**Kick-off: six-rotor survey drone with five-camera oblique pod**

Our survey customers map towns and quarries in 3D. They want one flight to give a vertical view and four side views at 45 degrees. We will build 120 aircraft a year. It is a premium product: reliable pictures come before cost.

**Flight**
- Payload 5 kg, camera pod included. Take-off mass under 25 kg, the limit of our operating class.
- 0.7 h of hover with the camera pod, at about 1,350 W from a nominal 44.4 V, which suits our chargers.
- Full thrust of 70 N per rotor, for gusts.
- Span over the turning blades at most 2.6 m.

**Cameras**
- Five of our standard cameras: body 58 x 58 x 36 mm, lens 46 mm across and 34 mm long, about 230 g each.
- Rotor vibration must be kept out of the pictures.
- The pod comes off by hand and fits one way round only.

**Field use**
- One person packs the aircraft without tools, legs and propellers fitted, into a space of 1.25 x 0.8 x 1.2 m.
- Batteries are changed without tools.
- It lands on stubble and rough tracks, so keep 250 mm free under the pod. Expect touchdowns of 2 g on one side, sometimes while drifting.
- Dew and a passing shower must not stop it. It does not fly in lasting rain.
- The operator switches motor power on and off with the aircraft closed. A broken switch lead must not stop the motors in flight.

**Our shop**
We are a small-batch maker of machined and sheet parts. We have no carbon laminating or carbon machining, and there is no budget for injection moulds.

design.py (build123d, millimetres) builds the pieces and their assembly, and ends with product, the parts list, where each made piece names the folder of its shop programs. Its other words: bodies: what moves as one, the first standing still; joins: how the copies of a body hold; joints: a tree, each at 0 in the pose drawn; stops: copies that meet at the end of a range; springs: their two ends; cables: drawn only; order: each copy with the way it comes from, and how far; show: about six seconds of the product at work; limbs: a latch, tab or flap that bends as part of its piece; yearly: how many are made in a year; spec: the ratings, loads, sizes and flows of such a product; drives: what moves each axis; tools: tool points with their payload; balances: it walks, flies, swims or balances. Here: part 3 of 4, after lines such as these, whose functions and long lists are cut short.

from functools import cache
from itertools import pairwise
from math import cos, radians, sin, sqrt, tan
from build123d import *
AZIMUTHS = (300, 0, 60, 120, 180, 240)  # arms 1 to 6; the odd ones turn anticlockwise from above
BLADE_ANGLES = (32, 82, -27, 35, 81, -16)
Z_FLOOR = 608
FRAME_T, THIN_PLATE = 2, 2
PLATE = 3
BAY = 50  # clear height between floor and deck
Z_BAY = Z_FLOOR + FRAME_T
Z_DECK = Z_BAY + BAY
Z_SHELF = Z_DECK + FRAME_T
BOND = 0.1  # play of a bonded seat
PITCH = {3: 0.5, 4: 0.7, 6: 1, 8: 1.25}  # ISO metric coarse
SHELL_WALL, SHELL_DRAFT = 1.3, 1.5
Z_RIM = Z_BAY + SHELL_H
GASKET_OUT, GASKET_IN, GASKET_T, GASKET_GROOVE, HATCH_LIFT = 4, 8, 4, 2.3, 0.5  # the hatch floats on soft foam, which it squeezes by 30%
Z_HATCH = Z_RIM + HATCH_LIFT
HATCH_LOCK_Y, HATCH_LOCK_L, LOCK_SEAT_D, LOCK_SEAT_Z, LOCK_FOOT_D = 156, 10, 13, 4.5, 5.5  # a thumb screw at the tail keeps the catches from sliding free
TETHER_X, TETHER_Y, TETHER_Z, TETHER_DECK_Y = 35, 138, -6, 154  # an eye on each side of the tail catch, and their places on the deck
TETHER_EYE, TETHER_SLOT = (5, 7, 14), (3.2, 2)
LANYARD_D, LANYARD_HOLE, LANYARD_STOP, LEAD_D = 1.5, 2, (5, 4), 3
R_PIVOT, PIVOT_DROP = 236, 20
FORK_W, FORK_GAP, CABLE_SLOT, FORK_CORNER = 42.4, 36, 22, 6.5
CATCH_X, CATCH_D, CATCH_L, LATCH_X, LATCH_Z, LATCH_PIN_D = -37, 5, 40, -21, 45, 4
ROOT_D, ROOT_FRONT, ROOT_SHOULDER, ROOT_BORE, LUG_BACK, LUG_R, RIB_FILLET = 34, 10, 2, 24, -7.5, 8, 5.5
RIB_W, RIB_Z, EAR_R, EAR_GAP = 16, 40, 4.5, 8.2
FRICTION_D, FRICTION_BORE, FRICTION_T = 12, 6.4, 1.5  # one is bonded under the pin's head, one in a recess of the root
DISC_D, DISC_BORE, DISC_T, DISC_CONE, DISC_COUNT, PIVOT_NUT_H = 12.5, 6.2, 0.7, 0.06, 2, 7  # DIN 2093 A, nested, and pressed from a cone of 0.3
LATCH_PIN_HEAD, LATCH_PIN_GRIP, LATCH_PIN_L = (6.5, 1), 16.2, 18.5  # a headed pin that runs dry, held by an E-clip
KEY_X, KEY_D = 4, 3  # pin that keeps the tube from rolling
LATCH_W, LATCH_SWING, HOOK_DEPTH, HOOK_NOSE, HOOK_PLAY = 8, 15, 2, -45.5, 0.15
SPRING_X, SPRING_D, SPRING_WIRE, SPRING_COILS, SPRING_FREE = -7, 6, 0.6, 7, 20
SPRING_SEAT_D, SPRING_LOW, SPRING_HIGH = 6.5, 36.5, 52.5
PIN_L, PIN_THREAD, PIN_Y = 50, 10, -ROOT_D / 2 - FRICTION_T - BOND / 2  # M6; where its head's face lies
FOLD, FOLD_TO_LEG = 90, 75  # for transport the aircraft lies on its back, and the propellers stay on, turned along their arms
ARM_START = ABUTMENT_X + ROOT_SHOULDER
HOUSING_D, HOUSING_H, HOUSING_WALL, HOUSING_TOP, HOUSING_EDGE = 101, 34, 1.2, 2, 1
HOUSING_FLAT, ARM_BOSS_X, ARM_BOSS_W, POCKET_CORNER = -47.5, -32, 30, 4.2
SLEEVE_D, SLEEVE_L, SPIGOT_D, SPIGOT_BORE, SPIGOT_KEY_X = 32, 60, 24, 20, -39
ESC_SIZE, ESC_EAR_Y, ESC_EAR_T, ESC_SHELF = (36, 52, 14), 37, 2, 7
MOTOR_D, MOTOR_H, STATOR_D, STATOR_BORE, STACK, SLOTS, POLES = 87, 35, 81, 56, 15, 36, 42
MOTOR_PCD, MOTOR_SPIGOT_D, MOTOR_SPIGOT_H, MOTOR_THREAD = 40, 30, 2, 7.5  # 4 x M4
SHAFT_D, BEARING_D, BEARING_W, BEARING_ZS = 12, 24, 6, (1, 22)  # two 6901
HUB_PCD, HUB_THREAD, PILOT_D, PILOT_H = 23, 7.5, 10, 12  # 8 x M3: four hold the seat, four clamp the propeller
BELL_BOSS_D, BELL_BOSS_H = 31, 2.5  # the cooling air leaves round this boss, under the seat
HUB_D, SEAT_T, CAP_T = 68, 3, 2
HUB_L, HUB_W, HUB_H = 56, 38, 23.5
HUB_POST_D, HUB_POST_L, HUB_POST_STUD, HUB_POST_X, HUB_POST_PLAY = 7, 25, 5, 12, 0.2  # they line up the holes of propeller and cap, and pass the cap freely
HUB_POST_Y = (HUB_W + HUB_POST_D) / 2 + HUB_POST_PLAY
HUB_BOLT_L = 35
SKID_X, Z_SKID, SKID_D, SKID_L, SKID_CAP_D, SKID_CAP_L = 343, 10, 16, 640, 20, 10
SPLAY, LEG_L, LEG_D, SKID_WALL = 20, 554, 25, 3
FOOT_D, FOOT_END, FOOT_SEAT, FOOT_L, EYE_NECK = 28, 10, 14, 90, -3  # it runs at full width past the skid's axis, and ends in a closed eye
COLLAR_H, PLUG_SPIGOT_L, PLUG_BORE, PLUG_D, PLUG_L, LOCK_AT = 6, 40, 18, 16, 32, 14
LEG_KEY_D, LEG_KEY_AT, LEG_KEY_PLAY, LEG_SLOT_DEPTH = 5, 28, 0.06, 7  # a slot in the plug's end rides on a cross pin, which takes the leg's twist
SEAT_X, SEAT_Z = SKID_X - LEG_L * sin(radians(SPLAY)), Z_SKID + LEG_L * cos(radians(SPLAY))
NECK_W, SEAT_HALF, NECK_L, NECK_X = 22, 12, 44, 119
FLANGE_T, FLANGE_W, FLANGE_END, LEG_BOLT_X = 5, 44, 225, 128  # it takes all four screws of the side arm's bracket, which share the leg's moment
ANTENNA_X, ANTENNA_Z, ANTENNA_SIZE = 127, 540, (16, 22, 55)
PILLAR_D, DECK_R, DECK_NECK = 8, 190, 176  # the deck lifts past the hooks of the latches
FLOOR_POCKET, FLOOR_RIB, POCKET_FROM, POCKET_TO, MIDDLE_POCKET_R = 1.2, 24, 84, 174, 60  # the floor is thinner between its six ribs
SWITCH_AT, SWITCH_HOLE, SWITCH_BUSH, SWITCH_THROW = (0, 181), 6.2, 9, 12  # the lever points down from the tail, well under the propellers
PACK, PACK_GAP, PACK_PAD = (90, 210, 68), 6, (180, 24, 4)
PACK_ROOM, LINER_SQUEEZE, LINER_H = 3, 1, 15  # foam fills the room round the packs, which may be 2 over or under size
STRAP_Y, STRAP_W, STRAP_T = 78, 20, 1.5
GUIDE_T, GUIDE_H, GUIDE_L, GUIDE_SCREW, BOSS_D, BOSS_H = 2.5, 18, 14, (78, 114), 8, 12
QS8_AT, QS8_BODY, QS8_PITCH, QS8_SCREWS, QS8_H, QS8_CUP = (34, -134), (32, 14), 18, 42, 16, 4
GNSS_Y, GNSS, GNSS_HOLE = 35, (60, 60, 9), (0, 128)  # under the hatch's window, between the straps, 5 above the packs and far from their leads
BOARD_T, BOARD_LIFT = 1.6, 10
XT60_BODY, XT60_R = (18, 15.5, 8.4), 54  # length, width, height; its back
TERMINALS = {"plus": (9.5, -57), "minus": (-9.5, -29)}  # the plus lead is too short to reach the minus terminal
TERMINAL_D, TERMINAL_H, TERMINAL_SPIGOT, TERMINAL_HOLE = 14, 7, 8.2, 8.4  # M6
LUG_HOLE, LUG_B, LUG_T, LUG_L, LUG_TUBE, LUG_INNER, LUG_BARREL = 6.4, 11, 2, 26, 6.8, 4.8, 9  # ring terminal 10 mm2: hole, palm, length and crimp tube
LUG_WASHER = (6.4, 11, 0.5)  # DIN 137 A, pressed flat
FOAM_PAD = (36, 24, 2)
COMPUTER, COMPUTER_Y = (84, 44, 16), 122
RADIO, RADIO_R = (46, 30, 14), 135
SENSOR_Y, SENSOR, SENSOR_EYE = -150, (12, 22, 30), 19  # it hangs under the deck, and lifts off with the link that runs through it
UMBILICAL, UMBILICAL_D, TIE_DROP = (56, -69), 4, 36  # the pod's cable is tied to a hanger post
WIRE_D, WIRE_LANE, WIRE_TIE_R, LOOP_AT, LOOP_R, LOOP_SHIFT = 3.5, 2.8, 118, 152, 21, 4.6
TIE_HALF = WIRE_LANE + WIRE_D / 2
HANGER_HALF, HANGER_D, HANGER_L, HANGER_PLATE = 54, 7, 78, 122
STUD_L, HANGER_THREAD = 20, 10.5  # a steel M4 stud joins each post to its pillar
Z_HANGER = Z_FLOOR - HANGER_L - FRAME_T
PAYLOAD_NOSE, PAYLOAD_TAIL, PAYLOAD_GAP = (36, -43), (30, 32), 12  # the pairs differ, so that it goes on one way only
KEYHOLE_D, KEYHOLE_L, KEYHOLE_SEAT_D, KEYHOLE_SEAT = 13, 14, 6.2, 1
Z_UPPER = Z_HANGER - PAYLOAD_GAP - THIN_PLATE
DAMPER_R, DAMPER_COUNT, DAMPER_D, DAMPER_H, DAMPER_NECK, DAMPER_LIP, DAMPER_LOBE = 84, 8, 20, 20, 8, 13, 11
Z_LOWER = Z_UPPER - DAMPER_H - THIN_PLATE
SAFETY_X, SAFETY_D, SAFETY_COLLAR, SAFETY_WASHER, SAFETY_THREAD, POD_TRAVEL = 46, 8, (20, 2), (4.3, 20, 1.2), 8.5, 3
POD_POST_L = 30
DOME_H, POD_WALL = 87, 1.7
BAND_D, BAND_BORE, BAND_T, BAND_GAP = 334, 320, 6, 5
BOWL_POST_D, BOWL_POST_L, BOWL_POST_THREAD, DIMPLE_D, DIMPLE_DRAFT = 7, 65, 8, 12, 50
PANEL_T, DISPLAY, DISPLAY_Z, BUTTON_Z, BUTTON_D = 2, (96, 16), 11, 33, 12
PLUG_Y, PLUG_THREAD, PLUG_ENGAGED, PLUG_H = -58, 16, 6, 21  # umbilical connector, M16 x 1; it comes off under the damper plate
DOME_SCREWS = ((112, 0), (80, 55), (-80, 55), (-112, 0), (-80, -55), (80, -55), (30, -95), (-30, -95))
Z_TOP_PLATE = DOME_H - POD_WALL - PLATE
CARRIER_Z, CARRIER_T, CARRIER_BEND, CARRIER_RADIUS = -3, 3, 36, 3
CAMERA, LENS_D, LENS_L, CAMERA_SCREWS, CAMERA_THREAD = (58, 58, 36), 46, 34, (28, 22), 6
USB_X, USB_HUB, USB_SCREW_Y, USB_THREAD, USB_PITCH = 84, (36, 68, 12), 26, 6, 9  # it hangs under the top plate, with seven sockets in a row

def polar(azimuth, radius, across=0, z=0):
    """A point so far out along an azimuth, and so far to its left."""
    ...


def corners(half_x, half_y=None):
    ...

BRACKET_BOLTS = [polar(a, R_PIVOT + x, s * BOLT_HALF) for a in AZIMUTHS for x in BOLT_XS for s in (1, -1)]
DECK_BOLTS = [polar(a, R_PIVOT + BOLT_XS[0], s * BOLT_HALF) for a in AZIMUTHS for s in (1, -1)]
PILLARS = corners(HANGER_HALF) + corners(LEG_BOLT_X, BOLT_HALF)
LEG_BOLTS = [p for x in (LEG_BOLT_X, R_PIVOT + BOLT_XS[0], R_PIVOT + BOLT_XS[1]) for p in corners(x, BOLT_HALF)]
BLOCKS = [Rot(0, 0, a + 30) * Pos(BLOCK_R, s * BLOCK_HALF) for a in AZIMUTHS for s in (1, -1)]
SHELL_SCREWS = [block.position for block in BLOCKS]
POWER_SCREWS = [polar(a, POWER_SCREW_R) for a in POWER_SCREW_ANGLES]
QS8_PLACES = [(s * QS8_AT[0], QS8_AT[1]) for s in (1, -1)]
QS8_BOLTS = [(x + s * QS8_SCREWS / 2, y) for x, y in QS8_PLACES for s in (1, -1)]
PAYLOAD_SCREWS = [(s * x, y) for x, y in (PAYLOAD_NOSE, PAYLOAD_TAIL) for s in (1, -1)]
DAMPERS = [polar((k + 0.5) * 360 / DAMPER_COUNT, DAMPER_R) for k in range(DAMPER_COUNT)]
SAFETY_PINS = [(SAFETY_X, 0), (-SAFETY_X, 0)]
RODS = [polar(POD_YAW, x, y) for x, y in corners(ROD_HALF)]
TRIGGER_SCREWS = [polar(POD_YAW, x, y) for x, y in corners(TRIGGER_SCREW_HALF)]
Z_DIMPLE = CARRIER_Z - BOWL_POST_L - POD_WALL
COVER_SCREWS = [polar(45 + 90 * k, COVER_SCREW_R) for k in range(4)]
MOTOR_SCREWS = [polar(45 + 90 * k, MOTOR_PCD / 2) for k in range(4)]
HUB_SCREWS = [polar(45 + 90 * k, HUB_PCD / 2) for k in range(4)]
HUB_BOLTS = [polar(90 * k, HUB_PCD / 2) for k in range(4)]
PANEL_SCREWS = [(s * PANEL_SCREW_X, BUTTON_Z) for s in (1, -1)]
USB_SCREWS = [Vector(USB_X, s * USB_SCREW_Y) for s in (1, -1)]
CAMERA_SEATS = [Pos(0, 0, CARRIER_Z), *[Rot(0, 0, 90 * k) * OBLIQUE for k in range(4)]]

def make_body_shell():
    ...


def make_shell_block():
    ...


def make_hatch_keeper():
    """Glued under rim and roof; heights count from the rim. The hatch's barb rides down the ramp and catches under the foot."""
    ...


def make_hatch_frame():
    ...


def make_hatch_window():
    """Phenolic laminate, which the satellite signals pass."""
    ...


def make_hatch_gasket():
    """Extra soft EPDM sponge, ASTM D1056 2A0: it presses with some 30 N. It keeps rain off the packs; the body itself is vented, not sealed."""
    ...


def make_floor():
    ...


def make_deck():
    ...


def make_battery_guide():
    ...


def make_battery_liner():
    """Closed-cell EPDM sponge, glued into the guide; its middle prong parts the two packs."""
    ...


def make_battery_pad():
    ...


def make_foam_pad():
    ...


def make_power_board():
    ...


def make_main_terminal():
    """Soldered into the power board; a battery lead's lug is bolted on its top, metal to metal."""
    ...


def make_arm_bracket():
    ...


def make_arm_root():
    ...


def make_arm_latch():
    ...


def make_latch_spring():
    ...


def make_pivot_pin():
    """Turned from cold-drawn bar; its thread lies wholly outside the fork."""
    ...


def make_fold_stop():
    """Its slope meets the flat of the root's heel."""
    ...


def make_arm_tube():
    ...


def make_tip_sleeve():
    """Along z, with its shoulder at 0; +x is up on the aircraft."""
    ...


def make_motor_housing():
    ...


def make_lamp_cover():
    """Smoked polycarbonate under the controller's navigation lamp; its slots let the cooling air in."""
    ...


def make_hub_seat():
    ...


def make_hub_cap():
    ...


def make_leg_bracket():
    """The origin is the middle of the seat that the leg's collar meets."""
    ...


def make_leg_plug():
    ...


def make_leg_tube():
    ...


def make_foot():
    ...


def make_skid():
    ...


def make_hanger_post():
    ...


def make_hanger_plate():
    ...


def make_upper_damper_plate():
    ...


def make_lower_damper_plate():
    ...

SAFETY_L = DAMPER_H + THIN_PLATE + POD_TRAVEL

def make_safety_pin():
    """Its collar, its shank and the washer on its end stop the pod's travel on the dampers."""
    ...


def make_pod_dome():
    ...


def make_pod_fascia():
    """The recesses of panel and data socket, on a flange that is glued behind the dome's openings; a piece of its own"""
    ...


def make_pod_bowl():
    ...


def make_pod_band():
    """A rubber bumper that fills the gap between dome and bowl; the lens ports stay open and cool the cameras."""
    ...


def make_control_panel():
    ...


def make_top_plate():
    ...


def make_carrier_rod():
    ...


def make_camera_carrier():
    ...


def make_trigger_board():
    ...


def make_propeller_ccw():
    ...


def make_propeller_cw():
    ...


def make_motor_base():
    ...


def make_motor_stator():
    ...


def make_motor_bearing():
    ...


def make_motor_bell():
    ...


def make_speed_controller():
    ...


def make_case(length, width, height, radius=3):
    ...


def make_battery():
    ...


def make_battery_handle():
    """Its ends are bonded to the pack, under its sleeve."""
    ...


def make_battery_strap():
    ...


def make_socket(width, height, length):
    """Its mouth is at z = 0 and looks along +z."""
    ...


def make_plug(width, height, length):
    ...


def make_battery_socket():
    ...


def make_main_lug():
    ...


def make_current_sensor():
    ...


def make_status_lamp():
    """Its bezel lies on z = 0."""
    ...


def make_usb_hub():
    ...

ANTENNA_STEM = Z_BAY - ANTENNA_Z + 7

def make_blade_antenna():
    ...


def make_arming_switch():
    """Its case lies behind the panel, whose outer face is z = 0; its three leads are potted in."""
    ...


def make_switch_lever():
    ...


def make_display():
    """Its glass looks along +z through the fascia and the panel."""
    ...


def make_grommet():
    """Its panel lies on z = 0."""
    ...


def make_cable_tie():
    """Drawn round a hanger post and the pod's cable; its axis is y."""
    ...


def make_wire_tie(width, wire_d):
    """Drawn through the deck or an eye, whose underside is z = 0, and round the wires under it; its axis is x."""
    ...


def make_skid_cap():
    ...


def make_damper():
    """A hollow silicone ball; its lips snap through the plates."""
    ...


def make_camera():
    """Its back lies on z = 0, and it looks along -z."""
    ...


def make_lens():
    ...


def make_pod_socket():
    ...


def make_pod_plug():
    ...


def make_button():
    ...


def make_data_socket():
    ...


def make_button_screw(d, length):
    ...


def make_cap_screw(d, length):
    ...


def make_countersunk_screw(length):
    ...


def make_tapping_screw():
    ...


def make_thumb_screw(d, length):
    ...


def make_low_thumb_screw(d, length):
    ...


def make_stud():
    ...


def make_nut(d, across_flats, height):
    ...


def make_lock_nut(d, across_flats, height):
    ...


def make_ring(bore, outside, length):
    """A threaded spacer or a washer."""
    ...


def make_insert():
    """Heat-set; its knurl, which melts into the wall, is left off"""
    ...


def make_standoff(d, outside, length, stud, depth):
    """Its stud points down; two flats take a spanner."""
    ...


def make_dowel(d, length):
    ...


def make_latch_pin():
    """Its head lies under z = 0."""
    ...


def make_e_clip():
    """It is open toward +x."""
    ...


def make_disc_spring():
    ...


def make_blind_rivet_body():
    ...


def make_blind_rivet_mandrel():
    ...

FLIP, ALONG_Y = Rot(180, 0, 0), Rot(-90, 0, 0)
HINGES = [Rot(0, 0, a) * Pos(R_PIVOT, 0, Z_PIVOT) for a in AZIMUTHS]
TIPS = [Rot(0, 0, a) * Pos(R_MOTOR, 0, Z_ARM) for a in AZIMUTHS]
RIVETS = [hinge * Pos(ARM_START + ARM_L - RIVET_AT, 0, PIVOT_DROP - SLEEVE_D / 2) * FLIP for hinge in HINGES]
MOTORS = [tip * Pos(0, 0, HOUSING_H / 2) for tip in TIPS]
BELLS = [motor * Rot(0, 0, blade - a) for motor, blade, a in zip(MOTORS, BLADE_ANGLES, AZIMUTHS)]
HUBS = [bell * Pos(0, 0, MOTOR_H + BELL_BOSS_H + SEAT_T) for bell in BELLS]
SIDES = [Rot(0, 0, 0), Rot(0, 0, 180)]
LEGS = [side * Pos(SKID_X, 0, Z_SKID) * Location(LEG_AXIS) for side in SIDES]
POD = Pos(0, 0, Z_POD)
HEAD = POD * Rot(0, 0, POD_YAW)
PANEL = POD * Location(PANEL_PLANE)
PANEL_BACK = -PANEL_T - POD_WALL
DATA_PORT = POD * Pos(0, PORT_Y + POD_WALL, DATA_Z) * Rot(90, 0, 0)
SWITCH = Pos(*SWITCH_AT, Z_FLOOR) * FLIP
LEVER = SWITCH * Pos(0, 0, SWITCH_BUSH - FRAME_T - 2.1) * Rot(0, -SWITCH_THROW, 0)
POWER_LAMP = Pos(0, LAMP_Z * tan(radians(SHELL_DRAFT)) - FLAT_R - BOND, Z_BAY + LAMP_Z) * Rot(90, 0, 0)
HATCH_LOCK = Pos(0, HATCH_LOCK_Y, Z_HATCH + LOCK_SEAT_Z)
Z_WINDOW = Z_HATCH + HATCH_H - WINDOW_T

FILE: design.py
Z_BOARD = Z_BAY + BOARD_LIFT + BOARD_T  # top of the power board
Z_TRIGGER = Z_TOP_PLATE - BOARD_LIFT  # the trigger board hangs with its parts down
Z_PACK, Z_POCKET = Z_SHELF + PACK_PAD[2], Z_BAY - FLOOR_POCKET
Z_UNIT = Z_POCKET + FOAM_PAD[2]
PLUG_BODY_L, PACK_X, Z_LUG = 14, (PACK[0] + PACK_GAP) / 2, Z_BOARD + TERMINAL_H
PACK_SOCKETS = [Pos(x, y, Z_SHELF) * Rot(0, 0, 180) for x, y in QS8_PLACES]  # minus, at the cut corners, lies toward +x
TIED = Vector(HANGER_HALF, -HANGER_HALF - (HANGER_D + UMBILICAL_D) / 2, Z_FLOOR - TIE_DROP)  # the pod's cable in its tie
ARM_SOCKETS = [Rot(0, 0, a) * Location(Plane.YZ.offset(XT60_R + XT60_BODY[0])) * Pos(0, Z_BOARD + XT60_BODY[2] / 2, 0) for a in AZIMUTHS]
RADIOS = [Pos(polar(a, RADIO_R)) * Rot(0, 0, a + 90) for a in (30, 330, 210)]  # satellite receiver, telemetry radio, control receiver
Z_EYE = Z_HATCH + TETHER_Z
LEAD_TIES = [Pos(-TETHER_X, TETHER_DECK_Y, Z_SHELF) * Rot(0, 0, 90) * FLIP, Pos(-TETHER_X, TETHER_Y, Z_EYE) * Rot(0, 0, 90)]
LANYARD_ENDS = [Pos(TETHER_X, TETHER_DECK_Y, Z_DECK) * FLIP, Pos(TETHER_X + TETHER_EYE[0] / 2, TETHER_Y, Z_EYE + FRAME_T + TETHER_SLOT[1] / 2) * Rot(0, 90, 0)]
OWN_BOLTS = [p for p in BRACKET_BOLTS if all((p - Vector(shared)).length > 1 for shared in LEG_BOLTS)]


def down(points, z):
    return [Pos(Vector(p) + Vector(0, 0, z)) for p in points]


def up(points, z):
    return [place * FLIP for place in down(points, z)]


if __name__ == "__main__":
    bracket, root, latch, spring, pivot_pin = make_arm_bracket(), make_arm_root(), make_arm_latch(), make_latch_spring(), make_pivot_pin()
    arm_tube, sleeve, housing, cover, controller = make_arm_tube(), make_tip_sleeve(), make_motor_housing(), make_lamp_cover(), make_speed_controller()
    motor_base, stator, bearing, bell = make_motor_base(), make_motor_stator(), make_motor_bearing(), make_motor_bell()
    hub_seat, hub_cap, propeller_ccw, propeller_cw = make_hub_seat(), make_hub_cap(), make_propeller_ccw(), make_propeller_cw()

    hub_post, bowl_post = make_standoff(3, HUB_POST_D, HUB_POST_L, HUB_POST_STUD, 8), make_standoff(4, BOWL_POST_D, BOWL_POST_L, BOWL_POST_THREAD, BOWL_POST_THREAD + 2)
    leg_bracket, leg_plug, leg_tube, foot, skid, skid_cap = make_leg_bracket(), make_leg_plug(), make_leg_tube(), make_foot(), make_skid(), make_skid_cap()
    block, guide, battery_pad, battery, strap = make_shell_block(), make_battery_guide(), make_battery_pad(), make_battery(), make_battery_strap()
    hanger_post, damper, safety_pin, rod, camera = make_hanger_post(), make_damper(), make_safety_pin(), make_carrier_rod(), make_camera()
    foam_pad, blade_antenna, battery_socket, radio = make_foam_pad(), make_blade_antenna(), make_battery_socket(), make_case(*RADIO)
    xt60_socket, xt60_plug, qs8_plug = make_socket(*XT60_BODY[1:], XT60_BODY[0]), make_plug(*XT60_BODY[1:], PLUG_BODY_L), make_plug(*QS8_BODY, PLUG_BODY_L)
    m3x6, m3x8, m4x8, m4x10, m4x12, m4x16, m6x8 = (make_button_screw(*size) for size in ((3, 6), (3, 8), (4, 8), (4, 10), (4, 12), (4, 16), (6, 8)))
    sunk_m3x8, hub_bolt, tapping_screw, stud, rivet = make_countersunk_screw(8), make_cap_screw(3, HUB_BOLT_L), make_tapping_screw(), make_stud(), make_blind_rivet_body()
    mandrel, lens, keeper, grommet, wire_tie = make_blind_rivet_mandrel(), make_lens(), make_hatch_keeper(), make_grommet(), make_wire_tie(2 * TIE_HALF, WIRE_D)
    liner, lead_tie, lanyard_stop, latch_clip = make_battery_liner(), make_wire_tie(TETHER_EYE[0], LEAD_D), make_ring(LANYARD_D, *LANYARD_STOP), make_e_clip()
    friction_washer, disc_spring, pivot_nut, fold_stop = make_ring(FRICTION_BORE, FRICTION_D, FRICTION_T), make_disc_spring(), make_lock_nut(6, 10, PIVOT_NUT_H), make_fold_stop()
    terminal, lug, lug_washer = make_main_terminal(), make_main_lug(), make_ring(*LUG_WASHER)
    handle, leg_key, panel_nut = make_battery_handle(), make_dowel(LEG_KEY_D, NECK_W), make_nut(3, 5.5, 2.4)
    pillar, pod_post, board_spacer, payload_spacer = make_ring(4, PILLAR_D, BAY), make_ring(4, PILLAR_D, POD_POST_L), make_ring(3, 6, BOARD_LIFT), make_nut(3, 5.5, PAYLOAD_GAP)
    catch_pin, latch_pin, root_key, tip_key = make_dowel(CATCH_D, CATCH_L), make_latch_pin(), make_dowel(KEY_D, 6), make_dowel(KEY_D, 8)
    leg_lock, payload_lock, antenna_nut, dome_nut, washer = make_thumb_screw(4, 12), make_thumb_screw(3, 8), make_nut(8, 13, 4), make_lock_nut(4, 7, 5), make_ring(*SAFETY_WASHER)
    assembly = Compound(children=[
        Pos(0, 0, Z_FLOOR) * make_floor(),  # Floor-1
        Pos(0, 0, Z_DECK) * make_deck(),  # Deck-1
        *[place * pillar for place in down(PILLARS, Z_BAY)],  # Pillar
        *[hinge * bracket for hinge in HINGES],  # Arm bracket
        *[hinge * Pos(CATCH_X, -CATCH_L / 2, LATCH_Z) * ALONG_Y * catch_pin for hinge in HINGES],  # Catch pin
        *[hinge * fold_stop for hinge, a in zip(HINGES, AZIMUTHS) if a % 180 == 0],  # Fold stop
        *[place * m4x10 for place in up(OWN_BOLTS, Z_FLOOR)],  # Floor screw
        *[place * m4x10 for place in down(DECK_BOLTS + PILLARS, Z_SHELF)],  # Deck screw
        Pos(0, 0, Z_BAY) * make_body_shell(),  # Body shell-1
        *[Pos(0, 0, Z_BAY) * place * block for place in BLOCKS],  # Shell block
        *[side * Pos(0, 0, Z_RIM) * keeper for side in SIDES],  # Hatch keeper
        Pos(0, HATCH_LOCK_Y, Z_RIM - SHELL_WALL - BOND) * make_insert(),  # Lock insert-1
        POWER_LAMP * make_status_lamp(),  # Power lamp-1
        *[place * tapping_screw for place in up(SHELL_SCREWS, Z_FLOOR)],  # Shell screw
        SWITCH * make_arming_switch(),  # Arming switch-1
        LEVER * make_switch_lever(),  # Switch lever-1
        SWITCH * make_nut(6, 8, 2),  # Switch nut-1
        Pos(0, 0, Z_HATCH) * make_hatch_frame(),  # Hatch frame-1
        Pos(0, 0, Z_WINDOW) * make_hatch_window(),  # Hatch window-1
        Pos(0, 0, Z_HATCH + GASKET_GROOVE - GASKET_T) * make_hatch_gasket(),  # Hatch gasket-1
        HATCH_LOCK * make_low_thumb_screw(3, HATCH_LOCK_L),  # Hatch lock-1
        *[side * Pos(0, 0, Z_SHELF) * guide for side in SIDES],  # Battery guide
        *[side * Pos(0, 0, Z_SHELF + GUIDE_H - LINER_H) * liner for side in SIDES],  # Battery liner
        *[place * tapping_screw for place in up(corners(*GUIDE_SCREW), Z_DECK)],  # Guide screw
        *[side * Pos(0, STRAP_Y, Z_SHELF) * battery_pad for side in SIDES],  # Battery pad
        *[side * Pos(PACK_X, 0, Z_PACK) * battery for side in SIDES],  # Battery
        *[side * Pos(PACK_X, 0, Z_PACK + PACK[2]) * handle for side in SIDES],  # Battery handle
        *[side * Pos(0, STRAP_Y, Z_DECK) * strap for side in SIDES],  # Battery strap
        *[place * battery_socket for place in PACK_SOCKETS],  # Battery socket
        *[place * Pos(0, 0, QS8_H) * qs8_plug for place in PACK_SOCKETS],  # Battery plug
        *[place * m3x8 for place in up(QS8_BOLTS, Z_DECK)],  # Socket screw
        Pos(0, GNSS_Y, Z_WINDOW) * FLIP * make_case(*GNSS),  # Satellite antenna-1
        *[place * board_spacer for place in down(POWER_SCREWS, Z_BAY)],  # Power spacer
        *[place * m3x6 for place in up(POWER_SCREWS, Z_FLOOR)],  # Power spacer screw
        Pos(0, 0, Z_BOARD - BOARD_T) * make_power_board(),  # Power board-1
        *[place * m3x6 for place in down(POWER_SCREWS, Z_BOARD)],  # Power board screw
        *[place * xt60_socket for place in ARM_SOCKETS],  # Arm socket
        *[place * xt60_plug for place in ARM_SOCKETS],  # Arm plug
        *[place * terminal for place in down(TERMINALS.values(), Z_BOARD)],  # Main terminal
        *[place * Rot(0, 0, -90) * lug for place in down(TERMINALS.values(), Z_LUG)],  # Main lug
        *[place * lug_washer for place in down(TERMINALS.values(), Z_LUG + LUG_T)],  # Lug washer
        *[place * m6x8 for place in down(TERMINALS.values(), Z_LUG + LUG_T + LUG_WASHER[2])],  # Lug screw
        Pos(0, SENSOR_Y, Z_DECK) * FLIP * make_current_sensor(),  # Current sensor-1
        *[place * Pos(0, 0, Z_POCKET) * foam_pad for place in (*RADIOS, Pos(19, COMPUTER_Y + 6), Pos(-19, COMPUTER_Y + 6))],  # Foam pad
        Pos(0, COMPUTER_Y, Z_UNIT) * make_case(*COMPUTER),  # Flight computer-1
        RADIOS[0] * Pos(0, 0, Z_UNIT) * radio,  # Satellite receiver-1
        RADIOS[1] * Pos(0, 0, Z_UNIT) * radio,  # Telemetry radio-1
        RADIOS[2] * Pos(0, 0, Z_UNIT) * radio,  # Control receiver-1
        *[place * grommet for place in (Pos(*UMBILICAL, Z_FLOOR), Pos(*GNSS_HOLE, Z_DECK))],  # Grommet
        Pos(TIED + Vector(0, HANGER_D / 2, 0)) * Rot(90, 0, 0) * Rot(0, 0, 180) * make_cable_tie(),  # Cable tie-1
        *[Rot(0, 0, a) * Pos(WIRE_TIE_R, -LOOP_SHIFT, Z_DECK) * wire_tie for a in AZIMUTHS],  # Wire tie
        *[place * lead_tie for place in LEAD_TIES],  # Lead tie
        *[place * lanyard_stop for place in LANYARD_ENDS],  # Lanyard stop
        *[hinge * Pos(0, PIN_Y, 0) * ALONG_Y * pivot_pin for hinge in HINGES],  # Pivot pin
        *[hinge * Pos(0, y - FRICTION_T, 0) * ALONG_Y * friction_washer for hinge in HINGES for y in (-ROOT_D / 2, FORK_GAP / 2)],  # Friction washer
        *[hinge * Pos(0, FORK_W / 2 + k * DISC_T, 0) * ALONG_Y * disc_spring for hinge in HINGES for k in range(DISC_COUNT)],  # Pivot spring
        *[hinge * Pos(0, FORK_W / 2 + DISC_COUNT * DISC_T + DISC_CONE, 0) * ALONG_Y * pivot_nut for hinge in HINGES],  # Pivot nut
        *[hinge * root for hinge in HINGES],  # Arm root
        *[hinge * latch for hinge in HINGES],  # Arm latch
        *[hinge * Pos(LATCH_X, -RIB_W / 2, LATCH_Z) * ALONG_Y * latch_pin for hinge in HINGES],  # Latch pin
        *[hinge * Pos(LATCH_X, LATCH_PIN_GRIP - RIB_W / 2, LATCH_Z) * ALONG_Y * Rot(0, 0, 90) * latch_clip for hinge in HINGES],  # Latch clip
        *[hinge * Pos(SPRING_X, 0, SPRING_LOW) * spring for hinge in HINGES],  # Latch spring
        *[hinge * Pos(ARM_START, 0, PIVOT_DROP) * arm_tube for hinge in HINGES],  # Arm tube
        *[hinge * Pos(KEY_X, 0, RIB_Z) * FLIP * root_key for hinge in HINGES],  # Root key
        *[tip * Location(Plane((HOUSING_FLAT, 0, 0), (0, 0, 1), (1, 0, 0))) * sleeve for tip in TIPS],  # Tip sleeve
        *[place * rivet for place in RIVETS],  # Sleeve rivet
        *[place * mandrel for place in RIVETS],  # Rivet mandrel
        *[tip * housing for tip in TIPS],  # Motor housing
        *[motor * Pos(SPIGOT_KEY_X, 0, 0) * FLIP * tip_key for motor in MOTORS],  # Tip key
        *[tip * controller for tip in TIPS],  # Speed controller
        *[tip * place * m3x8 for tip in TIPS for place in up([(0, ESC_EAR_Y), (0, -ESC_EAR_Y)], ESC_SHELF - ESC_EAR_T)],  # Controller screw
        *[tip * Pos(0, 0, -HOUSING_H / 2) * cover for tip in TIPS],  # Lamp cover
        *[tip * place * m3x6 for tip in TIPS for place in up(COVER_SCREWS, -HOUSING_H / 2)],  # Cover screw
        *[motor * motor_base for motor in MOTORS],  # Motor base
        *[motor * stator for motor in MOTORS],  # Motor stator
        *[motor * Pos(0, 0, z) * bearing for motor in MOTORS for z in BEARING_ZS],  # Motor bearing
        *[place * bell for place in BELLS],  # Motor bell
        *[motor * place * m4x8 for motor in MOTORS for place in up(MOTOR_SCREWS, -HOUSING_TOP)],  # Motor screw
        *[hub * Pos(0, 0, -SEAT_T) * hub_seat for hub in HUBS],  # Hub seat
        *[hub * place * sunk_m3x8 for hub in HUBS for place in down(HUB_SCREWS, 0)],  # Seat screw
        *[hub * place * hub_post for hub in HUBS for place in down(corners(HUB_POST_X, HUB_POST_Y), 0)],  # Hub post
        *[hub * propeller_ccw for hub in HUBS[0::2]],  # Propeller CCW
        *[hub * propeller_cw for hub in HUBS[1::2]],  # Propeller CW
        *[hub * Pos(0, 0, HUB_H) * hub_cap for hub in HUBS],  # Hub cap
        *[hub * place * hub_bolt for hub in HUBS for place in down(HUB_BOLTS, HUB_H + CAP_T)],  # Cap screw
        *[side * Pos(SEAT_X, 0, SEAT_Z) * leg_bracket for side in SIDES],  # Leg bracket
        *[place * m4x16 for place in up(LEG_BOLTS, Z_FLOOR - FLANGE_T)],  # Leg screw
        *[side * Pos(ANTENNA_X, 0, ANTENNA_Z) * blade_antenna for side in SIDES],  # Blade antenna
        *[side * Pos(ANTENNA_X, 0, Z_BAY) * antenna_nut for side in SIDES],  # Antenna nut
        *[leg * Pos(0, -NECK_W / 2, LEG_L + LEG_KEY_AT) * ALONG_Y * leg_key for leg in LEGS],  # Leg key
        *[leg * Pos(0, 0, LEG_L) * leg_plug for leg in LEGS],  # Leg plug
        *[leg * Pos(0, NECK_W / 2, LEG_L + LOCK_AT) * ALONG_Y * leg_lock for leg in LEGS],  # Leg lock
        *[leg * Pos(0, 0, FOOT_SEAT) * leg_tube for leg in LEGS],  # Leg tube
        *[leg * foot for leg in LEGS],  # Foot
        *[leg * skid for leg in LEGS],  # Skid
        *[leg * side * Pos(0, SKID_L / 2, 0) * ALONG_Y * skid_cap for leg in LEGS for side in SIDES],  # Skid cap
        *[place * hanger_post for place in down(corners(HANGER_HALF), Z_FLOOR)],  # Hanger post
        *[place * stud for place in down(corners(HANGER_HALF), Z_FLOOR + (FRAME_T + STUD_L) / 2)],  # Hanger stud
        Pos(0, 0, Z_HANGER) * make_hanger_plate(),  # Hanger plate-1
        *[place * m4x10 for place in up(corners(HANGER_HALF), Z_HANGER)],  # Hanger screw
        *[place * payload_lock for place in down(PAYLOAD_SCREWS, Z_HANGER + FRAME_T - KEYHOLE_SEAT)],  # Payload lock
        *[place * payload_spacer for place in down(PAYLOAD_SCREWS, Z_UPPER + THIN_PLATE)],  # Payload spacer
        *[place * m3x6 for place in up(PAYLOAD_SCREWS, Z_UPPER)],  # Payload screw
        Pos(0, 0, Z_UPPER) * make_upper_damper_plate(),  # Upper damper plate-1
        *[place * damper for place in down(DAMPERS, Z_LOWER + THIN_PLATE)],  # Damper
        *[place * safety_pin for place in down(SAFETY_PINS, Z_UPPER)],  # Safety pin
        *[place * washer for place in up(SAFETY_PINS, Z_UPPER - SAFETY_L)],  # Safety washer
        *[place * m4x8 for place in down(SAFETY_PINS, Z_UPPER + THIN_PLATE) + up(SAFETY_PINS, Z_UPPER - SAFETY_L - SAFETY_WASHER[2])],  # Safety screw
        Pos(0, 0, Z_LOWER) * make_lower_damper_plate(),  # Lower damper plate-1
        *[POD * place * pod_post for place in down(corners(HANGER_HALF), DOME_H)],  # Pod post
        *[place * m4x10 for place in down(corners(HANGER_HALF), Z_LOWER + THIN_PLATE)],  # Post top screw
        *[POD * place * m4x12 for place in up(corners(HANGER_HALF), Z_TOP_PLATE)],  # Post foot screw
        POD * make_pod_dome(),  # Pod dome-1
        POD * make_pod_fascia(),  # Pod fascia-1
        POD * Pos(0, 0, Z_TOP_PLATE) * make_top_plate(),  # Top plate-1
        *[POD * place * m4x12 for place in down(DOME_SCREWS, DOME_H)],  # Dome screw
        *[POD * place * dome_nut for place in up(DOME_SCREWS, Z_TOP_PLATE)],  # Dome nut
        POD * Pos(0, PLUG_Y, DOME_H) * make_pod_socket(),  # Pod socket-1
        POD * Pos(0, PLUG_Y, Z_TOP_PLATE) * FLIP * make_nut(PLUG_THREAD, 19, 3),  # Socket nut-1
        POD * Pos(0, PLUG_Y, DOME_H + 2) * make_pod_plug(),  # Pod plug-1
        PANEL * Pos(0, 0, -PANEL_T) * make_control_panel(),  # Control panel-1
        *[PANEL * place * m3x8 for place in down(PANEL_SCREWS, 0)],  # Panel screw
        *[PANEL * place * panel_nut for place in up(PANEL_SCREWS, PANEL_BACK)],  # Panel nut
        PANEL * Pos(0, DISPLAY_Z, PANEL_BACK) * make_display(),  # Display-1
        PANEL * Pos(0, BUTTON_Z, 0) * make_button(),  # Button-1
        PANEL * Pos(0, BUTTON_Z, PANEL_BACK) * FLIP * make_nut(BUTTON_D, 14, 2),  # Button nut-1
        DATA_PORT * make_data_socket(),  # Data socket-1
        POD * Pos(USB_X, 0, Z_TOP_PLATE) * FLIP * make_usb_hub(),  # USB hub-1
        *[POD * place * sunk_m3x8 for place in down(USB_SCREWS, Z_TOP_PLATE + PLATE)],  # USB hub screw
        *[POD * place * board_spacer for place in down(TRIGGER_SCREWS, Z_TRIGGER)],  # Trigger spacer
        *[POD * place * sunk_m3x8 for place in down(TRIGGER_SCREWS, Z_TOP_PLATE + PLATE)],  # Trigger spacer screw
        HEAD * Pos(0, 0, Z_TRIGGER) * FLIP * make_trigger_board(),  # Trigger board-1
        *[POD * place * m3x6 for place in up(TRIGGER_SCREWS, Z_TRIGGER - BOARD_T)],  # Trigger board screw
        *[POD * place * rod for place in down(RODS, CARRIER_Z + CARRIER_T)],  # Carrier rod
        *[POD * place * m4x12 for place in down(RODS, DOME_H)],  # Rod screw
        HEAD * make_camera_carrier(),  # Camera carrier-1
        *[POD * place * bowl_post for place in up(RODS, CARRIER_Z)],  # Bowl post
        *[HEAD * seat * camera for seat in CAMERA_SEATS],  # Camera
        *[HEAD * seat * lens for seat in CAMERA_SEATS],  # Camera lens
        *[HEAD * seat * place * m3x8 for seat in CAMERA_SEATS for place in down(corners(CAMERA_SCREWS[0] / 2, CAMERA_SCREWS[1] / 2), CARRIER_T)],  # Camera screw
        POD * Pos(0, 0, -BAND_T / 2) * make_pod_band(),  # Pod band-1
        POD * make_pod_bowl(),  # Pod bowl-1
        *[POD * place * m4x10 for place in up(RODS, Z_DIMPLE)],  # Bowl screw
    ])


# ================================================================ product
ARMS = range(1, len(AZIMUTHS) + 1)
X, Y, Z = Vector(1, 0, 0), Vector(0, 1, 0), Vector(0, 0, 1)
CARBON, BLACK, STEEL = "#1c1c1e paint", "#202022 paint", "blackened steel"


def point(place, x=0, y=0, z=0):
    return (place * Pos(x, y, z)).position


def way(place, x=0, y=0, z=0):
    return (point(place, x, y, z) - place.position).normalized()


def some(name, count, lot=1):
    """The names of so many copies; lot 2 is the next so many."""
    return [f"{name}-{(lot - 1) * count + k + 1}" for k in range(count)]


def made(name, material, finish, **more):
    return {name: {"folder": name.lower().replace(" ", "_"), "material": material, "finish": finish, **more}}


def bought(name, what, finish, material, grams, **more):
    return {name: {"bought": what, "finish": finish, "material": material, "grams": grams, **more}}


def standard(what, *names):
    return {name: {"bought": what, "finish": STEEL} for name in names}


def thread(d, start, length, at=(0, 0), male=False, pitch=None):
    return {"male": male, "d": d, "pitch": pitch or PITCH[d], "from": Vector(at) + Z * start, "to": Vector(at) + Z * (start + length)}


def spacer(name, d, length, grams):
    return bought(name, f"aluminium round spacer M{d} x {length}, threaded, outside {2 * d}", BLACK, "aluminium", grams, threads=[thread(d, 0, length)])


AL, AL_HARD, LAMINATE = "aluminium 6061-T6", "aluminium 7075-T6", "phenolic laminate"
MOTOR = "brushless outrunner motor 8115, 100 KV, 50 V, 25 A, 32 A for a minute, shaft 12"
BATTERY = "lithium polymer battery pack 6S 22.2 V 30 Ah, 300 A, with protection board, thermistor and handle"
RIVET, TOGGLE = "blind rivet 3 x 6, dome, aluminium, grip 1.5 to 3.5", "sealed miniature toggle switch IP67, single pole changeover, on-on, gold contacts, potted leads, 28 V 3 A"
TIE, DOWEL = "cable tie 2.5 x 100, nylon, 80 N", "hardened stainless steel 420, 50 HRC"
SURVEY_CAMERA = "survey camera 24 MP with 35 mm lens, memory card and USB 3, 12 V 3 W"
pieces = {
    **made("Floor", AL_HARD, "black anodised"), **made("Deck", AL_HARD, "black anodised"),
    **made("Body shell", "ASA", CARBON), **made("Shell block", "PA12", "black plastic"), **made("Hatch keeper", "PA12", "black plastic"),
    **made("Hatch frame", "PA12", "#f2e014 paint"), **made("Hatch window", LAMINATE, "#4a4a4e paint"), **made("Hatch gasket", "foam", "black foam"),
    **made("Battery guide", "PA12", "black plastic"), **made("Battery pad", "rubber EPDM", "black rubber"), **made("Foam pad", "foam", "grey foam"),
    **made("Battery liner", "foam", "black foam"),
    **made("Power board", "FR4", "green"), **made("Trigger board", "FR4", "green"), **made("Main terminal", "brass C360", "tinned brass"),
    **made("Arm bracket", AL_HARD, "black anodised"), **made("Arm root", AL_HARD, "black anodised"), **made("Arm latch", AL_HARD, "black anodised"),
    **made("Latch spring", "stainless steel 304", "stainless steel"), **made("Fold stop", "PA12", "black plastic"),
    **made("Pivot pin", "stainless steel 303", "stainless steel", threads=[thread(6, PIN_L, -PIN_THREAD, male=True)]),
    **made("Arm tube", AL_HARD, "black anodised"), **made("Tip sleeve", AL, "black anodised"), **made("Motor housing", AL, "black anodised"),
    **made("Lamp cover", "PC", "smoked clear plastic"), **made("Hub seat", AL, "black anodised"), **made("Hub cap", AL, "black anodised"),
    **made("Leg bracket", AL, "black anodised"), **made("Leg plug", AL_HARD, "black anodised"), **made("Leg tube", AL_HARD, "black anodised"),
    **made("Foot", AL_HARD, "black anodised"), **made("Skid", AL_HARD, "black anodised"),
    **made("Hanger post", AL_HARD, "black anodised"), **made("Hanger plate", AL_HARD, "black anodised"),
    **made("Upper damper plate", AL_HARD, "black anodised"), **made("Lower damper plate", AL_HARD, "black anodised"),
    **made("Safety pin", AL, "black anodised"), **made("Top plate", LAMINATE, CARBON), **made("Carrier rod", AL, "black anodised"),
    **made("Camera carrier", "aluminium 5052-H32", "black anodised"), **made("Pod dome", "ASA", "#8e9096 paint"), **made("Pod fascia", "PA12", "#8e9096 paint"),
    **made("Pod bowl", "ASA", "white paint", inside="black paint"), **made("Pod band", "rubber EPDM", "#f2e014 rubber"), **made("Control panel", "acrylic", "#46474b plastic"),
    **bought("Motor base", MOTOR, BLACK, "aluminium 7075", 55, threads=[thread(4, 0, MOTOR_THREAD, p) for p in MOTOR_SCREWS]),
    **bought("Motor stator", MOTOR, "copper", "copper on silicon steel", 140), **bought("Motor bearing", MOTOR, "steel", "bearing steel", 10),
    **bought("Motor bell", MOTOR, BLACK, "aluminium and steel", 105, threads=[thread(3, MOTOR_H + BELL_BOSS_H, -HUB_THREAD, p) for p in HUB_SCREWS + HUB_BOLTS]),
    **bought("Speed controller", "brushless speed controller 60 A, 6 to 12 cells, potted, with settable speed and current limits and navigation lamp", BLACK, "aluminium", 55),
    **bought("Propeller CCW", "carbon propeller 29 x 9.5, anticlockwise", CARBON, "carbon fibre epoxy", 95),
    **bought("Propeller CW", "carbon propeller 29 x 9.5, clockwise", CARBON, "carbon fibre epoxy", 95),
    **bought("Hub post", "aluminium standoff M3 x 25, male-female, outside 7, with flats", BLACK, "aluminium", 2.5, threads=[thread(3, HUB_POST_L, -8), thread(3, 0, -HUB_POST_STUD, male=True)]),
    **bought("Bowl post", "aluminium standoff M4 x 65, male-female, outside 7, with flats", BLACK, "aluminium", 6,
             threads=[thread(4, BOWL_POST_L, -BOWL_POST_THREAD - 2), thread(4, 0, -BOWL_POST_THREAD, male=True)]),
    **bought("Battery", BATTERY, "#2c3440 plastic", "lithium polymer", 2700), **bought("Battery handle", BATTERY, "black fabric", "fabric webbing", 4, flexible=True),
    **bought("Battery strap", "hook-and-loop battery strap 20 x 600", "black fabric", "fabric webbing", 12, flexible=True),
    **bought("Battery socket", "QS8 panel socket, 110 A, 300 A peak", "black plastic", "nylon", 22, threads=[thread(3, 0, 7, (s * QS8_SCREWS / 2, 0)) for s in (1, -1)]),
    **bought("Battery plug", "QS8-S anti-spark plug, 110 A, 300 A peak", "black plastic", "nylon", 20),
    **bought("Main lug", "bare ring terminal 10 mm2, M6", "tin", "copper, tinned", 3.6),
    **bought("Lug washer", "curved spring washer DIN 137 A, 6.4 x 11 x 0.5", "zinc steel", "spring steel", 0.25),
    **bought("Arm socket", "XT60PW board socket, 30 A, 60 A peak", "yellow plastic", "nylon", 4),
    **bought("Arm plug", "XT60 plug, 30 A, 60 A peak", "yellow plastic", "nylon", 4),
    **bought("Current sensor", "Hall current sensor 200 A, 5 V, ring type", "blue plastic", "PBT", 15),
    **bought("Flight computer", "flight controller with gyros, accelerometers and barometer, two supply inputs, 5 V 3 W, signals at 3.3 V", "#d8d8d8 plastic", "aluminium", 70),
    **bought("Satellite receiver", "RTK satellite receiver, 5 V 1 W", "#404a58 plastic", "aluminium", 30),
    **bought("Telemetry radio", "telemetry radio 900 MHz, 5 V 2 W", "#404a58 plastic", "aluminium", 30),

    **bought("Control receiver", "radio control receiver 2.4 GHz, 5 V 0.5 W", "#404a58 plastic", "ABS", 20),
    **bought("Satellite antenna", "multi-band satellite patch antenna on a 60 mm ground plane, with compass", "white plastic", "ASA", 45),
    **bought("Power lamp", "panel indicator lamp 5 mm, LED, 5 V 20 mA, smoked lens", "#2a2a2a plastic", "PC", 1),
    **bought("Blade antenna", "blade antenna 900 MHz and 2.4 GHz, hollow M8 stem", "#3a3a3c plastic", "ASA", 25, threads=[thread(8, ANTENNA_STEM, -12, male=True)]),
    **bought("Grommet", "rubber grommet for a 12 mm hole, 12 x 8, 2 mm panel", "black rubber", "rubber", 1, flexible=True),
    **bought("Cable tie", TIE, "black nylon", "pa66", 0.3, flexible=True), **bought("Wire tie", TIE, "black nylon", "pa66", 0.3, flexible=True),
    **bought("Lead tie", TIE, "black nylon", "pa66", 0.3, flexible=True),
    **bought("Lanyard stop", "stop sleeve 5 x 4, crimped on 1.5 mm wire rope", "aluminium", "aluminium", 0.2),
    **bought("Skid cap", "rubber tube end plug for tube 16 x 3, head 20", "#2a2a2a rubber", "rubber", 4),
    **bought("Damper", "silicone ball damper 20 x 20, 4 N/mm, for 8 mm holes", "#2a2a2a rubber", "silicone", 3),
    **bought("Camera", SURVEY_CAMERA, BLACK, "magnesium", 220, threads=[thread(3, 0, -CAMERA_THREAD, p) for p in corners(CAMERA_SCREWS[0] / 2, CAMERA_SCREWS[1] / 2)]),
    **bought("Pod socket", "circular panel socket M16, 6 poles, 5 A", BLACK, "brass", 10, threads=[thread(PLUG_THREAD, s, n, male=True, pitch=1) for s, n in ((0, -10), (2, PLUG_ENGAGED))]),
    **bought("Pod plug", "circular angle plug M16, 6 poles, 5 A", BLACK, "brass", 16, threads=[thread(PLUG_THREAD, 0, PLUG_ENGAGED, pitch=1)]),
    **bought("Socket nut", "panel nut M16 x 1", "steel", "brass", 3, threads=[thread(PLUG_THREAD, 0, 3, pitch=1)]),
    **bought("Display", "OLED display module 96 x 16, 5 V 0.3 W, I2C at 3.3 V", "black plastic", "glass", 14),
    **bought("Button", "push button 12 mm, momentary, 24 V 2 A", BLACK, "aluminium", 5, threads=[thread(BUTTON_D, 0, -10, male=True, pitch=0.75)]),
    **bought("Button nut", "panel nut M12 x 0.75", "steel", "brass", 1, threads=[thread(BUTTON_D, 0, 2, pitch=0.75)]),
    **bought("Data socket", "USB-C panel socket, USB 3", "black plastic", "PBT", 3),
    **bought("USB hub", "USB 3 hub module, six ports, fed from its host, 5 V 1 W", "#404a58 plastic", "ABS", 25,
             threads=[thread(3, 0, USB_THREAD, (0, s * USB_SCREW_Y)) for s in (1, -1)]),
    **bought("Leg lock", "knurled thumb screw M4 x 12, with collar, head 16 x 9.5", STEEL, "stainless steel 303", 8.7, threads=[thread(4, 0, -12, male=True)]),
    **bought("Payload lock", "knurled thumb screw M3 x 8, with collar, head 12 x 7.5", STEEL, "stainless steel 303", 3.7, threads=[thread(3, 0, -8, male=True)]),
    **bought("Payload spacer", "hexagon standoff M3 x 12, female-female, 5.5 across flats, stainless steel", STEEL, "stainless steel 303", 1.9, threads=[thread(3, 0, PAYLOAD_GAP)]),
    **bought("Hatch lock", "knurled thumb screw M3 x 10, low, head 12 x 2.5", STEEL, "stainless steel 303", 2.7, threads=[thread(3, 0, -HATCH_LOCK_L, male=True)]),
    **bought("Friction washer", "friction washer 6.4 x 12 x 1.5, phenolic fabric laminate", "#3a2a20 plastic", "phenolic laminate", 0.17),
    **bought("Pivot spring", "disc spring DIN 2093 A, 12.5 x 6.2 x 0.7, 660 N, stainless", STEEL, "stainless spring steel", 0.51),
    **bought("Sleeve rivet", RIVET, BLACK, "aluminium AlMg3.5", 0.13, set=True), **bought("Rivet mandrel", RIVET, "zinc steel", "mild steel", 0.17),
    **bought("Arming switch", TOGGLE, "black plastic", "thermoset plastic", 3, threads=[thread(6, -FRAME_T, SWITCH_BUSH, male=True, pitch=0.75)]),
    **bought("Switch lever", TOGGLE, "chrome", "brass", 0.8), **bought("Switch nut", "panel nut M6 x 0.75", "steel", "brass", 0.45, threads=[thread(6, 0, 2, pitch=0.75)]),
    **bought("Camera lens", SURVEY_CAMERA, "smoked glass", "glass", 10),
    **bought("Safety washer", "large or penny washer M4, 20 x 1.2", STEEL, "stainless steel", 2.8),
    **spacer("Pillar", 4, BAY, 5.4), **spacer("Pod post", 4, POD_POST_L, 3.2),
    **spacer("Power spacer", 3, BOARD_LIFT, 0.6), **spacer("Trigger spacer", 3, BOARD_LIFT, 0.6),
    **bought("Catch pin", "hardened dowel pin 5 m6 x 40, stainless steel, ISO 8734 C1", "ground steel", DOWEL, 6.15),
    **bought("Latch pin", "hardened hinge pin 4 g6, grip 16.2, with head and groove for an E-clip 3.2, stainless steel", "ground steel", DOWEL, 2.05),
    **bought("Leg key", "hardened dowel pin 5 m6 x 22, stainless steel, ISO 8734 C1", STEEL, DOWEL, 3.4),
    # Screws and studs in metal get thread-locker; the thumb screws and those of the hub caps, which are undone in the field, have a nylon patch.
    **standard("ISO7380 M3x6", "Power board screw", "Power spacer screw", "Payload screw", "Trigger board screw", "Cover screw"),
    **standard("ISO7380 M3x8", "Socket screw", "Controller screw", "Panel screw", "Camera screw"),
    **standard("ISO7380 M4x8", "Motor screw", "Safety screw"), **standard("ISO7380 M4x12", "Post foot screw", "Rod screw", "Dome screw"), **standard("ISO7380 M4x16", "Leg screw"),
    **standard("ISO7380 M4x10", "Floor screw", "Deck screw", "Hanger screw", "Post top screw", "Bowl screw"), **standard("ISO7380 M6x8", "Lug screw"),
    **standard("ISO10642 M3x8", "Seat screw", "Trigger spacer screw", "USB hub screw"), **standard("ISO4762 M3x35", "Cap screw"), **standard("ISO4026 M4x20", "Hanger stud"),
    **standard("TAPPING 2.9x13", "Shell screw", "Guide screw"), **standard("ISO10511 M4", "Dome nut"), **standard("ISO4035 M8", "Antenna nut"),
    **standard("ISO2338 3x6", "Root key"), **standard("ISO2338 3x8", "Tip key"), **standard("ISO7040 M6", "Pivot nut"), **standard("ISO4032 M3", "Panel nut"),
    **standard("DIN6799 3.2", "Latch clip"), "Lock insert": {"bought": "INSERT M3x4", "finish": "brass"},
}

PROPELLERS = {k: f"Propeller {'CCW' if k % 2 else 'CW'}-{(k + 1) // 2}" for k in ARMS}
bodies = {"frame": ["Floor-1"], "switch lever": ["Switch lever-1"], "hatch": ["Hatch frame-1", "Hatch window-1", "Hatch gasket-1", "Satellite antenna-1", "Lead tie-2", "Lanyard stop-2"],
          "hatch lock": ["Hatch lock-1"], "pod": [
    *[f"{name}-1" for name in ("Lower damper plate", "Pod dome", "Pod fascia", "Top plate", "Pod socket", "Socket nut", "Pod plug", "Control panel", "Display", "Button", "Button nut",
                               "Data socket", "USB hub", "Trigger board", "Camera carrier", "Pod band", "Pod bowl")],
    *[copy for name in ("Pod post", "Post top screw", "Post foot screw", "Trigger spacer", "Trigger spacer screw", "Trigger board screw", "Carrier rod", "Rod screw",
                        "Bowl post", "Bowl screw") for copy in some(name, 4)],
    *[copy for name in ("Panel screw", "Panel nut", "USB hub screw") for copy in some(name, 2)],
    *some("Dome screw", len(DOME_SCREWS)), *some("Dome nut", len(DOME_SCREWS)), *some("Camera", 5), *some("Camera lens", 5), *some("Camera screw", 20)]}
joins = [
    *[[part, "Body shell-1", "glue"] for part in (*some("Shell block", len(BLOCKS)), *some("Hatch keeper", 2), "Power lamp-1")],
    ["Lock insert-1", "Hatch keeper-2", "press"], ["Satellite antenna-1", "Hatch window-1", "glue"],
    ["Hatch window-1", "Hatch frame-1", "glue"], ["Hatch gasket-1", "Hatch frame-1", "glue"], *[[pad, "Deck-1", "glue"] for pad in some("Battery pad", 2)],
    *[[f"Battery liner-{k}", f"Battery guide-{k}", "glue"] for k in (1, 2)], ["Lead tie-1", "Deck-1", "tie"], ["Lead tie-2", "Hatch frame-1", "tie"],
    # the foam pads are self-adhesive on both faces
    *[[pad, "Floor-1", "glue"] for pad in some("Foam pad", 5)],
    *[[pad, f"{unit}-1", "glue"] for pad, unit in zip(some("Foam pad", 5), ("Satellite receiver", "Telemetry radio", "Control receiver", "Flight computer", "Flight computer"))],
    ["Current sensor-1", "Deck-1", "glue"], ["Grommet-1", "Floor-1", "snap"], ["Grommet-2", "Deck-1", "snap"], ["Cable tie-1", "Hanger post-4", "tie"],
    *[[terminal, "Power board-1", "solder"] for terminal in some("Main terminal", 2)], *[[tie, "Deck-1", "tie"] for tie in some("Wire tie", len(ARMS))],
    # all power plugs are held by their sprung contacts and are pulled by hand
    *[[f"Battery plug-{k}", f"Battery socket-{k}", "press"] for k in (1, 2)],
    *[[f"Battery handle-{k}", f"Battery-{k}", "glue"] for k in (1, 2)],
    # the straps pass through the deck and close with hook and loop
    *[[strap, pack, "tie"] for strap in some("Battery strap", 2) for pack in some("Battery", 2)],
    *[[f"Leg tube-{k}", f"{end}-{k}", "glue"] for k in (1, 2) for end in ("Leg plug", "Foot")], *[[f"Skid-{k}", f"Foot-{k}", "glue"] for k in (1, 2)],
    *[[f"Leg key-{k}", f"Leg bracket-{k}", "glue"] for k in (1, 2)],
    *[[cap, f"Skid-{k}", "press"] for k in (1, 2) for cap in some("Skid cap", 2, k)],
    *[[f"{part}-1", "Pod fascia-1", "glue"] for part in ("Pod dome", "Display", "Data socket")], ["Pod band-1", "Pod bowl-1", "glue"],
    # each lens comes mounted in its camera
    *[[lens, camera, "glue"] for lens, camera in zip(some("Camera lens", 5), some("Camera", 5))],
]
CATCHES, CATCH_BEND, LOCK_OUT = {"nose catch": -1, "tail catch": 1}, 5, 360 * HATCH_LOCK_L / PITCH[3]
joints = [
    {"name": "arming", "type": "hinge", "on": "frame", "moves": "switch lever", "at": point(LEVER), "axis": way(LEVER, y=1), "range": [0, 2 * SWITCH_THROW],
     "holds_by": ["Switch lever-1", "Arming switch-1"]},
    {"name": "hatch lock", "type": "screw", "on": "frame", "moves": "hatch lock", "at": point(HATCH_LOCK), "axis": Z, "pitch": PITCH[3], "range": [0, LOCK_OUT], "comes_out": True},
    # with the lock out, a push on the tab bends the tail's tongue and frees the nose; the hatch is then lifted at the nose and drawn forward
    {"name": "hatch", "type": "slide", "on": "frame", "moves": "hatch", "at": [0, 0, Z_HATCH], "axis": Z, "range": [0, 40], "comes_out": True,
     "after": {"hatch lock": LOCK_OUT, **dict.fromkeys(CATCHES, CATCH_BEND)}, "holds_by": "hand"},  # once its catches have let go
    # the pod floats on its dampers in all directions, as far as the safety pins let it; only its rise and fall are listed
    {"name": "pod suspension", "type": "slide", "on": "frame", "moves": "pod", "at": [SAFETY_X, 0, Z_LOWER], "axis": Z, "range": [-POD_TRAVEL, POD_TRAVEL]},
]
stops = [{"joint": "pod suspension", "at": -POD_TRAVEL, "between": ["Lower damper plate-1", "Safety washer-1"]},
         {"joint": "pod suspension", "at": POD_TRAVEL, "between": ["Lower damper plate-1", "Safety pin-1"]}]
springs = [{"copy": copy, "from": ["frame", p + Z * Z_UPPER], "to": ["pod", p + Z * (Z_LOWER + THIN_PLATE)]} for copy, p in zip(some("Damper", DAMPER_COUNT), DAMPERS)]
drives, ROTOR_RPM = [], 3200  # the controllers' limit: 70 N and 2.7 N m at 31 A in the motor; it hovers near 2000
for k, azimuth, blade, hinge, motor in zip(ARMS, AZIMUTHS, BLADE_ANGLES, HINGES, MOTORS):
    spin, over_leg, wedge = 1 if k % 2 else -1, azimuth % 180 == 0, f"Fold stop-{1 + azimuth // 180}"
    bodies[f"arm {k}"] = [
        *[f"{name}-{k}" for name in ("Arm root", "Latch pin", "Latch clip", "Arm tube", "Root key", "Tip sleeve", "Sleeve rivet", "Rivet mandrel", "Motor housing", "Tip key", "Speed controller", "Lamp cover",
                                     "Motor base", "Motor stator")],
        *some("Controller screw", 2, k), *some("Cover screw", 4, k), *some("Motor bearing", 2, k), *some("Motor screw", 4, k), f"Friction washer-{2 * k}"]
    bodies[f"latch {k}"] = [f"Arm latch-{k}"]
    bodies[f"rotor {k}"] = [f"Motor bell-{k}", f"Hub seat-{k}", PROPELLERS[k], f"Hub cap-{k}", *some("Seat screw", 4, k), *some("Hub post", 4, k), *some("Cap screw", 4, k)]
    joins += [[f"{a}-{k}", f"{b}-{k}", how] for a, b, how in (
        ("Catch pin", "Arm bracket", "glue"), ("Latch clip", "Latch pin", "snap"), ("Root key", "Arm root", "press"),
        ("Tip key", "Motor housing", "press"), ("Arm tube", "Arm root", "glue"), ("Arm tube", "Tip sleeve", "glue"), ("Tip sleeve", "Motor housing", "glue"),
        ("Rivet mandrel", "Sleeve rivet", "crimp"),  # the rivet swells round its mandrel as it is set
        ("Arm plug", "Arm socket", "press"))] + [[f"Arm socket-{k}", "Power board-1", "solder"]]
    joins += [[washer, f"{seat}-{k}", "glue"] for washer, seat in zip(some("Friction washer", 2, k), ("Pivot pin", "Arm root"))] + [[wedge, f"Arm bracket-{k}", "glue"]] * over_leg
    joints += [
        {"name": f"fold {k}", "type": "hinge", "on": "frame", "moves": f"arm {k}", "at": point(hinge), "axis": way(hinge, y=1), "range": [0, FOLD_TO_LEG if over_leg else FOLD],
         "after": {f"latch {k}": LATCH_SWING, f"rotor {k}": spin * ((azimuth - blade + 90) % 180 - 90)}, "holds_by": [f"Arm latch-{k}", f"Catch pin-{k}"]},
        {"name": f"latch {k}", "type": "hinge", "on": f"arm {k}", "moves": f"latch {k}", "at": point(hinge, LATCH_X, 0, LATCH_Z), "axis": way(hinge, y=1), "range": [0, LATCH_SWING]},
        {"name": f"rotor {k}", "type": "hinge", "on": f"arm {k}", "moves": f"rotor {k}", "at": point(motor, z=MOTOR_H / 2), "axis": Z * spin}]
    stops += [{"joint": f"fold {k}", "at": 0, "between": [f"Arm root-{k}", f"Arm bracket-{k}"]},
              {"joint": f"fold {k}", "at": FOLD_TO_LEG, "between": [f"Arm root-{k}", wedge]} if over_leg else
              {"joint": f"fold {k}", "at": FOLD, "between": [f"Arm root-{k}", f"Arm bracket-{k}"]},
              *[{"joint": f"latch {k}", "at": at, "between": [f"Arm latch-{k}", f"Arm root-{k}"]} for at in (0, LATCH_SWING)]]
    springs.append({"copy": f"Latch spring-{k}", "from": [f"arm {k}", point(hinge, SPRING_X, 0, SPRING_LOW)], "to": [f"latch {k}", point(hinge, SPRING_X, 0, SPRING_HIGH)]})
    drives.append({"joint": f"rotor {k}", "by": [f"Motor stator-{k}", f"Motor bell-{k}"], "rated": 1.2, "peak": 2.7, "speed": ROTOR_RPM * 6, "brake": False})


def put(copies, come_from, travel=20):
    return {"put": [copies] if isinstance(copies, str) else copies, "from": come_from, "travel": travel}


def group(name, first, steps, come_from, travel):
    return [{"group": name, "steps": [{"put": [first]}, *steps]}, put(f"@{name}", come_from, travel)]


order = [
    {"put": ["Floor-1"]}, put("Grommet-1", Z),
    *[step for k, hinge in zip(ARMS, HINGES) for step in group(f"bracket {k}", f"Arm bracket-{k}", [put(f"Catch pin-{k}", way(hinge, y=1), 50)], Z, 20)],
    put("Fold stop-1", X), put("Fold stop-2", -X), put(some("Floor screw", len(OWN_BOLTS)), -Z), put(some("Pillar", 8), Z),
    *[step for k in range(1, 5) for step in group(f"post {k}", f"Hanger post-{k}", [put(f"Hanger stud-{k}", Z)], -Z, 20)],
    put(some("Leg bracket", 2), -Z), put(some("Leg key", 2), Y, 30), put(some("Leg screw", len(LEG_BOLTS)), -Z),
    {"put": ["Arming switch-1", "Switch lever-1"], "path": [Z * SWITCH_BUSH, way(LEVER, z=-1) * 20]}, {"put": ["Switch nut-1"], "path": [Z * (FRAME_T - SWITCH_BUSH), way(LEVER, z=1) * 15]},
    put(some("Blade antenna", 2), -Z, 90), put(some("Antenna nut", 2), Z, 60), put(some("Power spacer", 4), Z), put(some("Power spacer screw", 4), -Z),
    *group("power board", "Power board-1", [put([*some("Arm socket", 6), *some("Main terminal", 2)], Z)], Z, 60), put(some("Power board screw", 4), Z),
    put(some("Foam pad", 5), Z), put(["Flight computer-1", "Satellite receiver-1", "Telemetry radio-1", "Control receiver-1"], Z, 60),
]
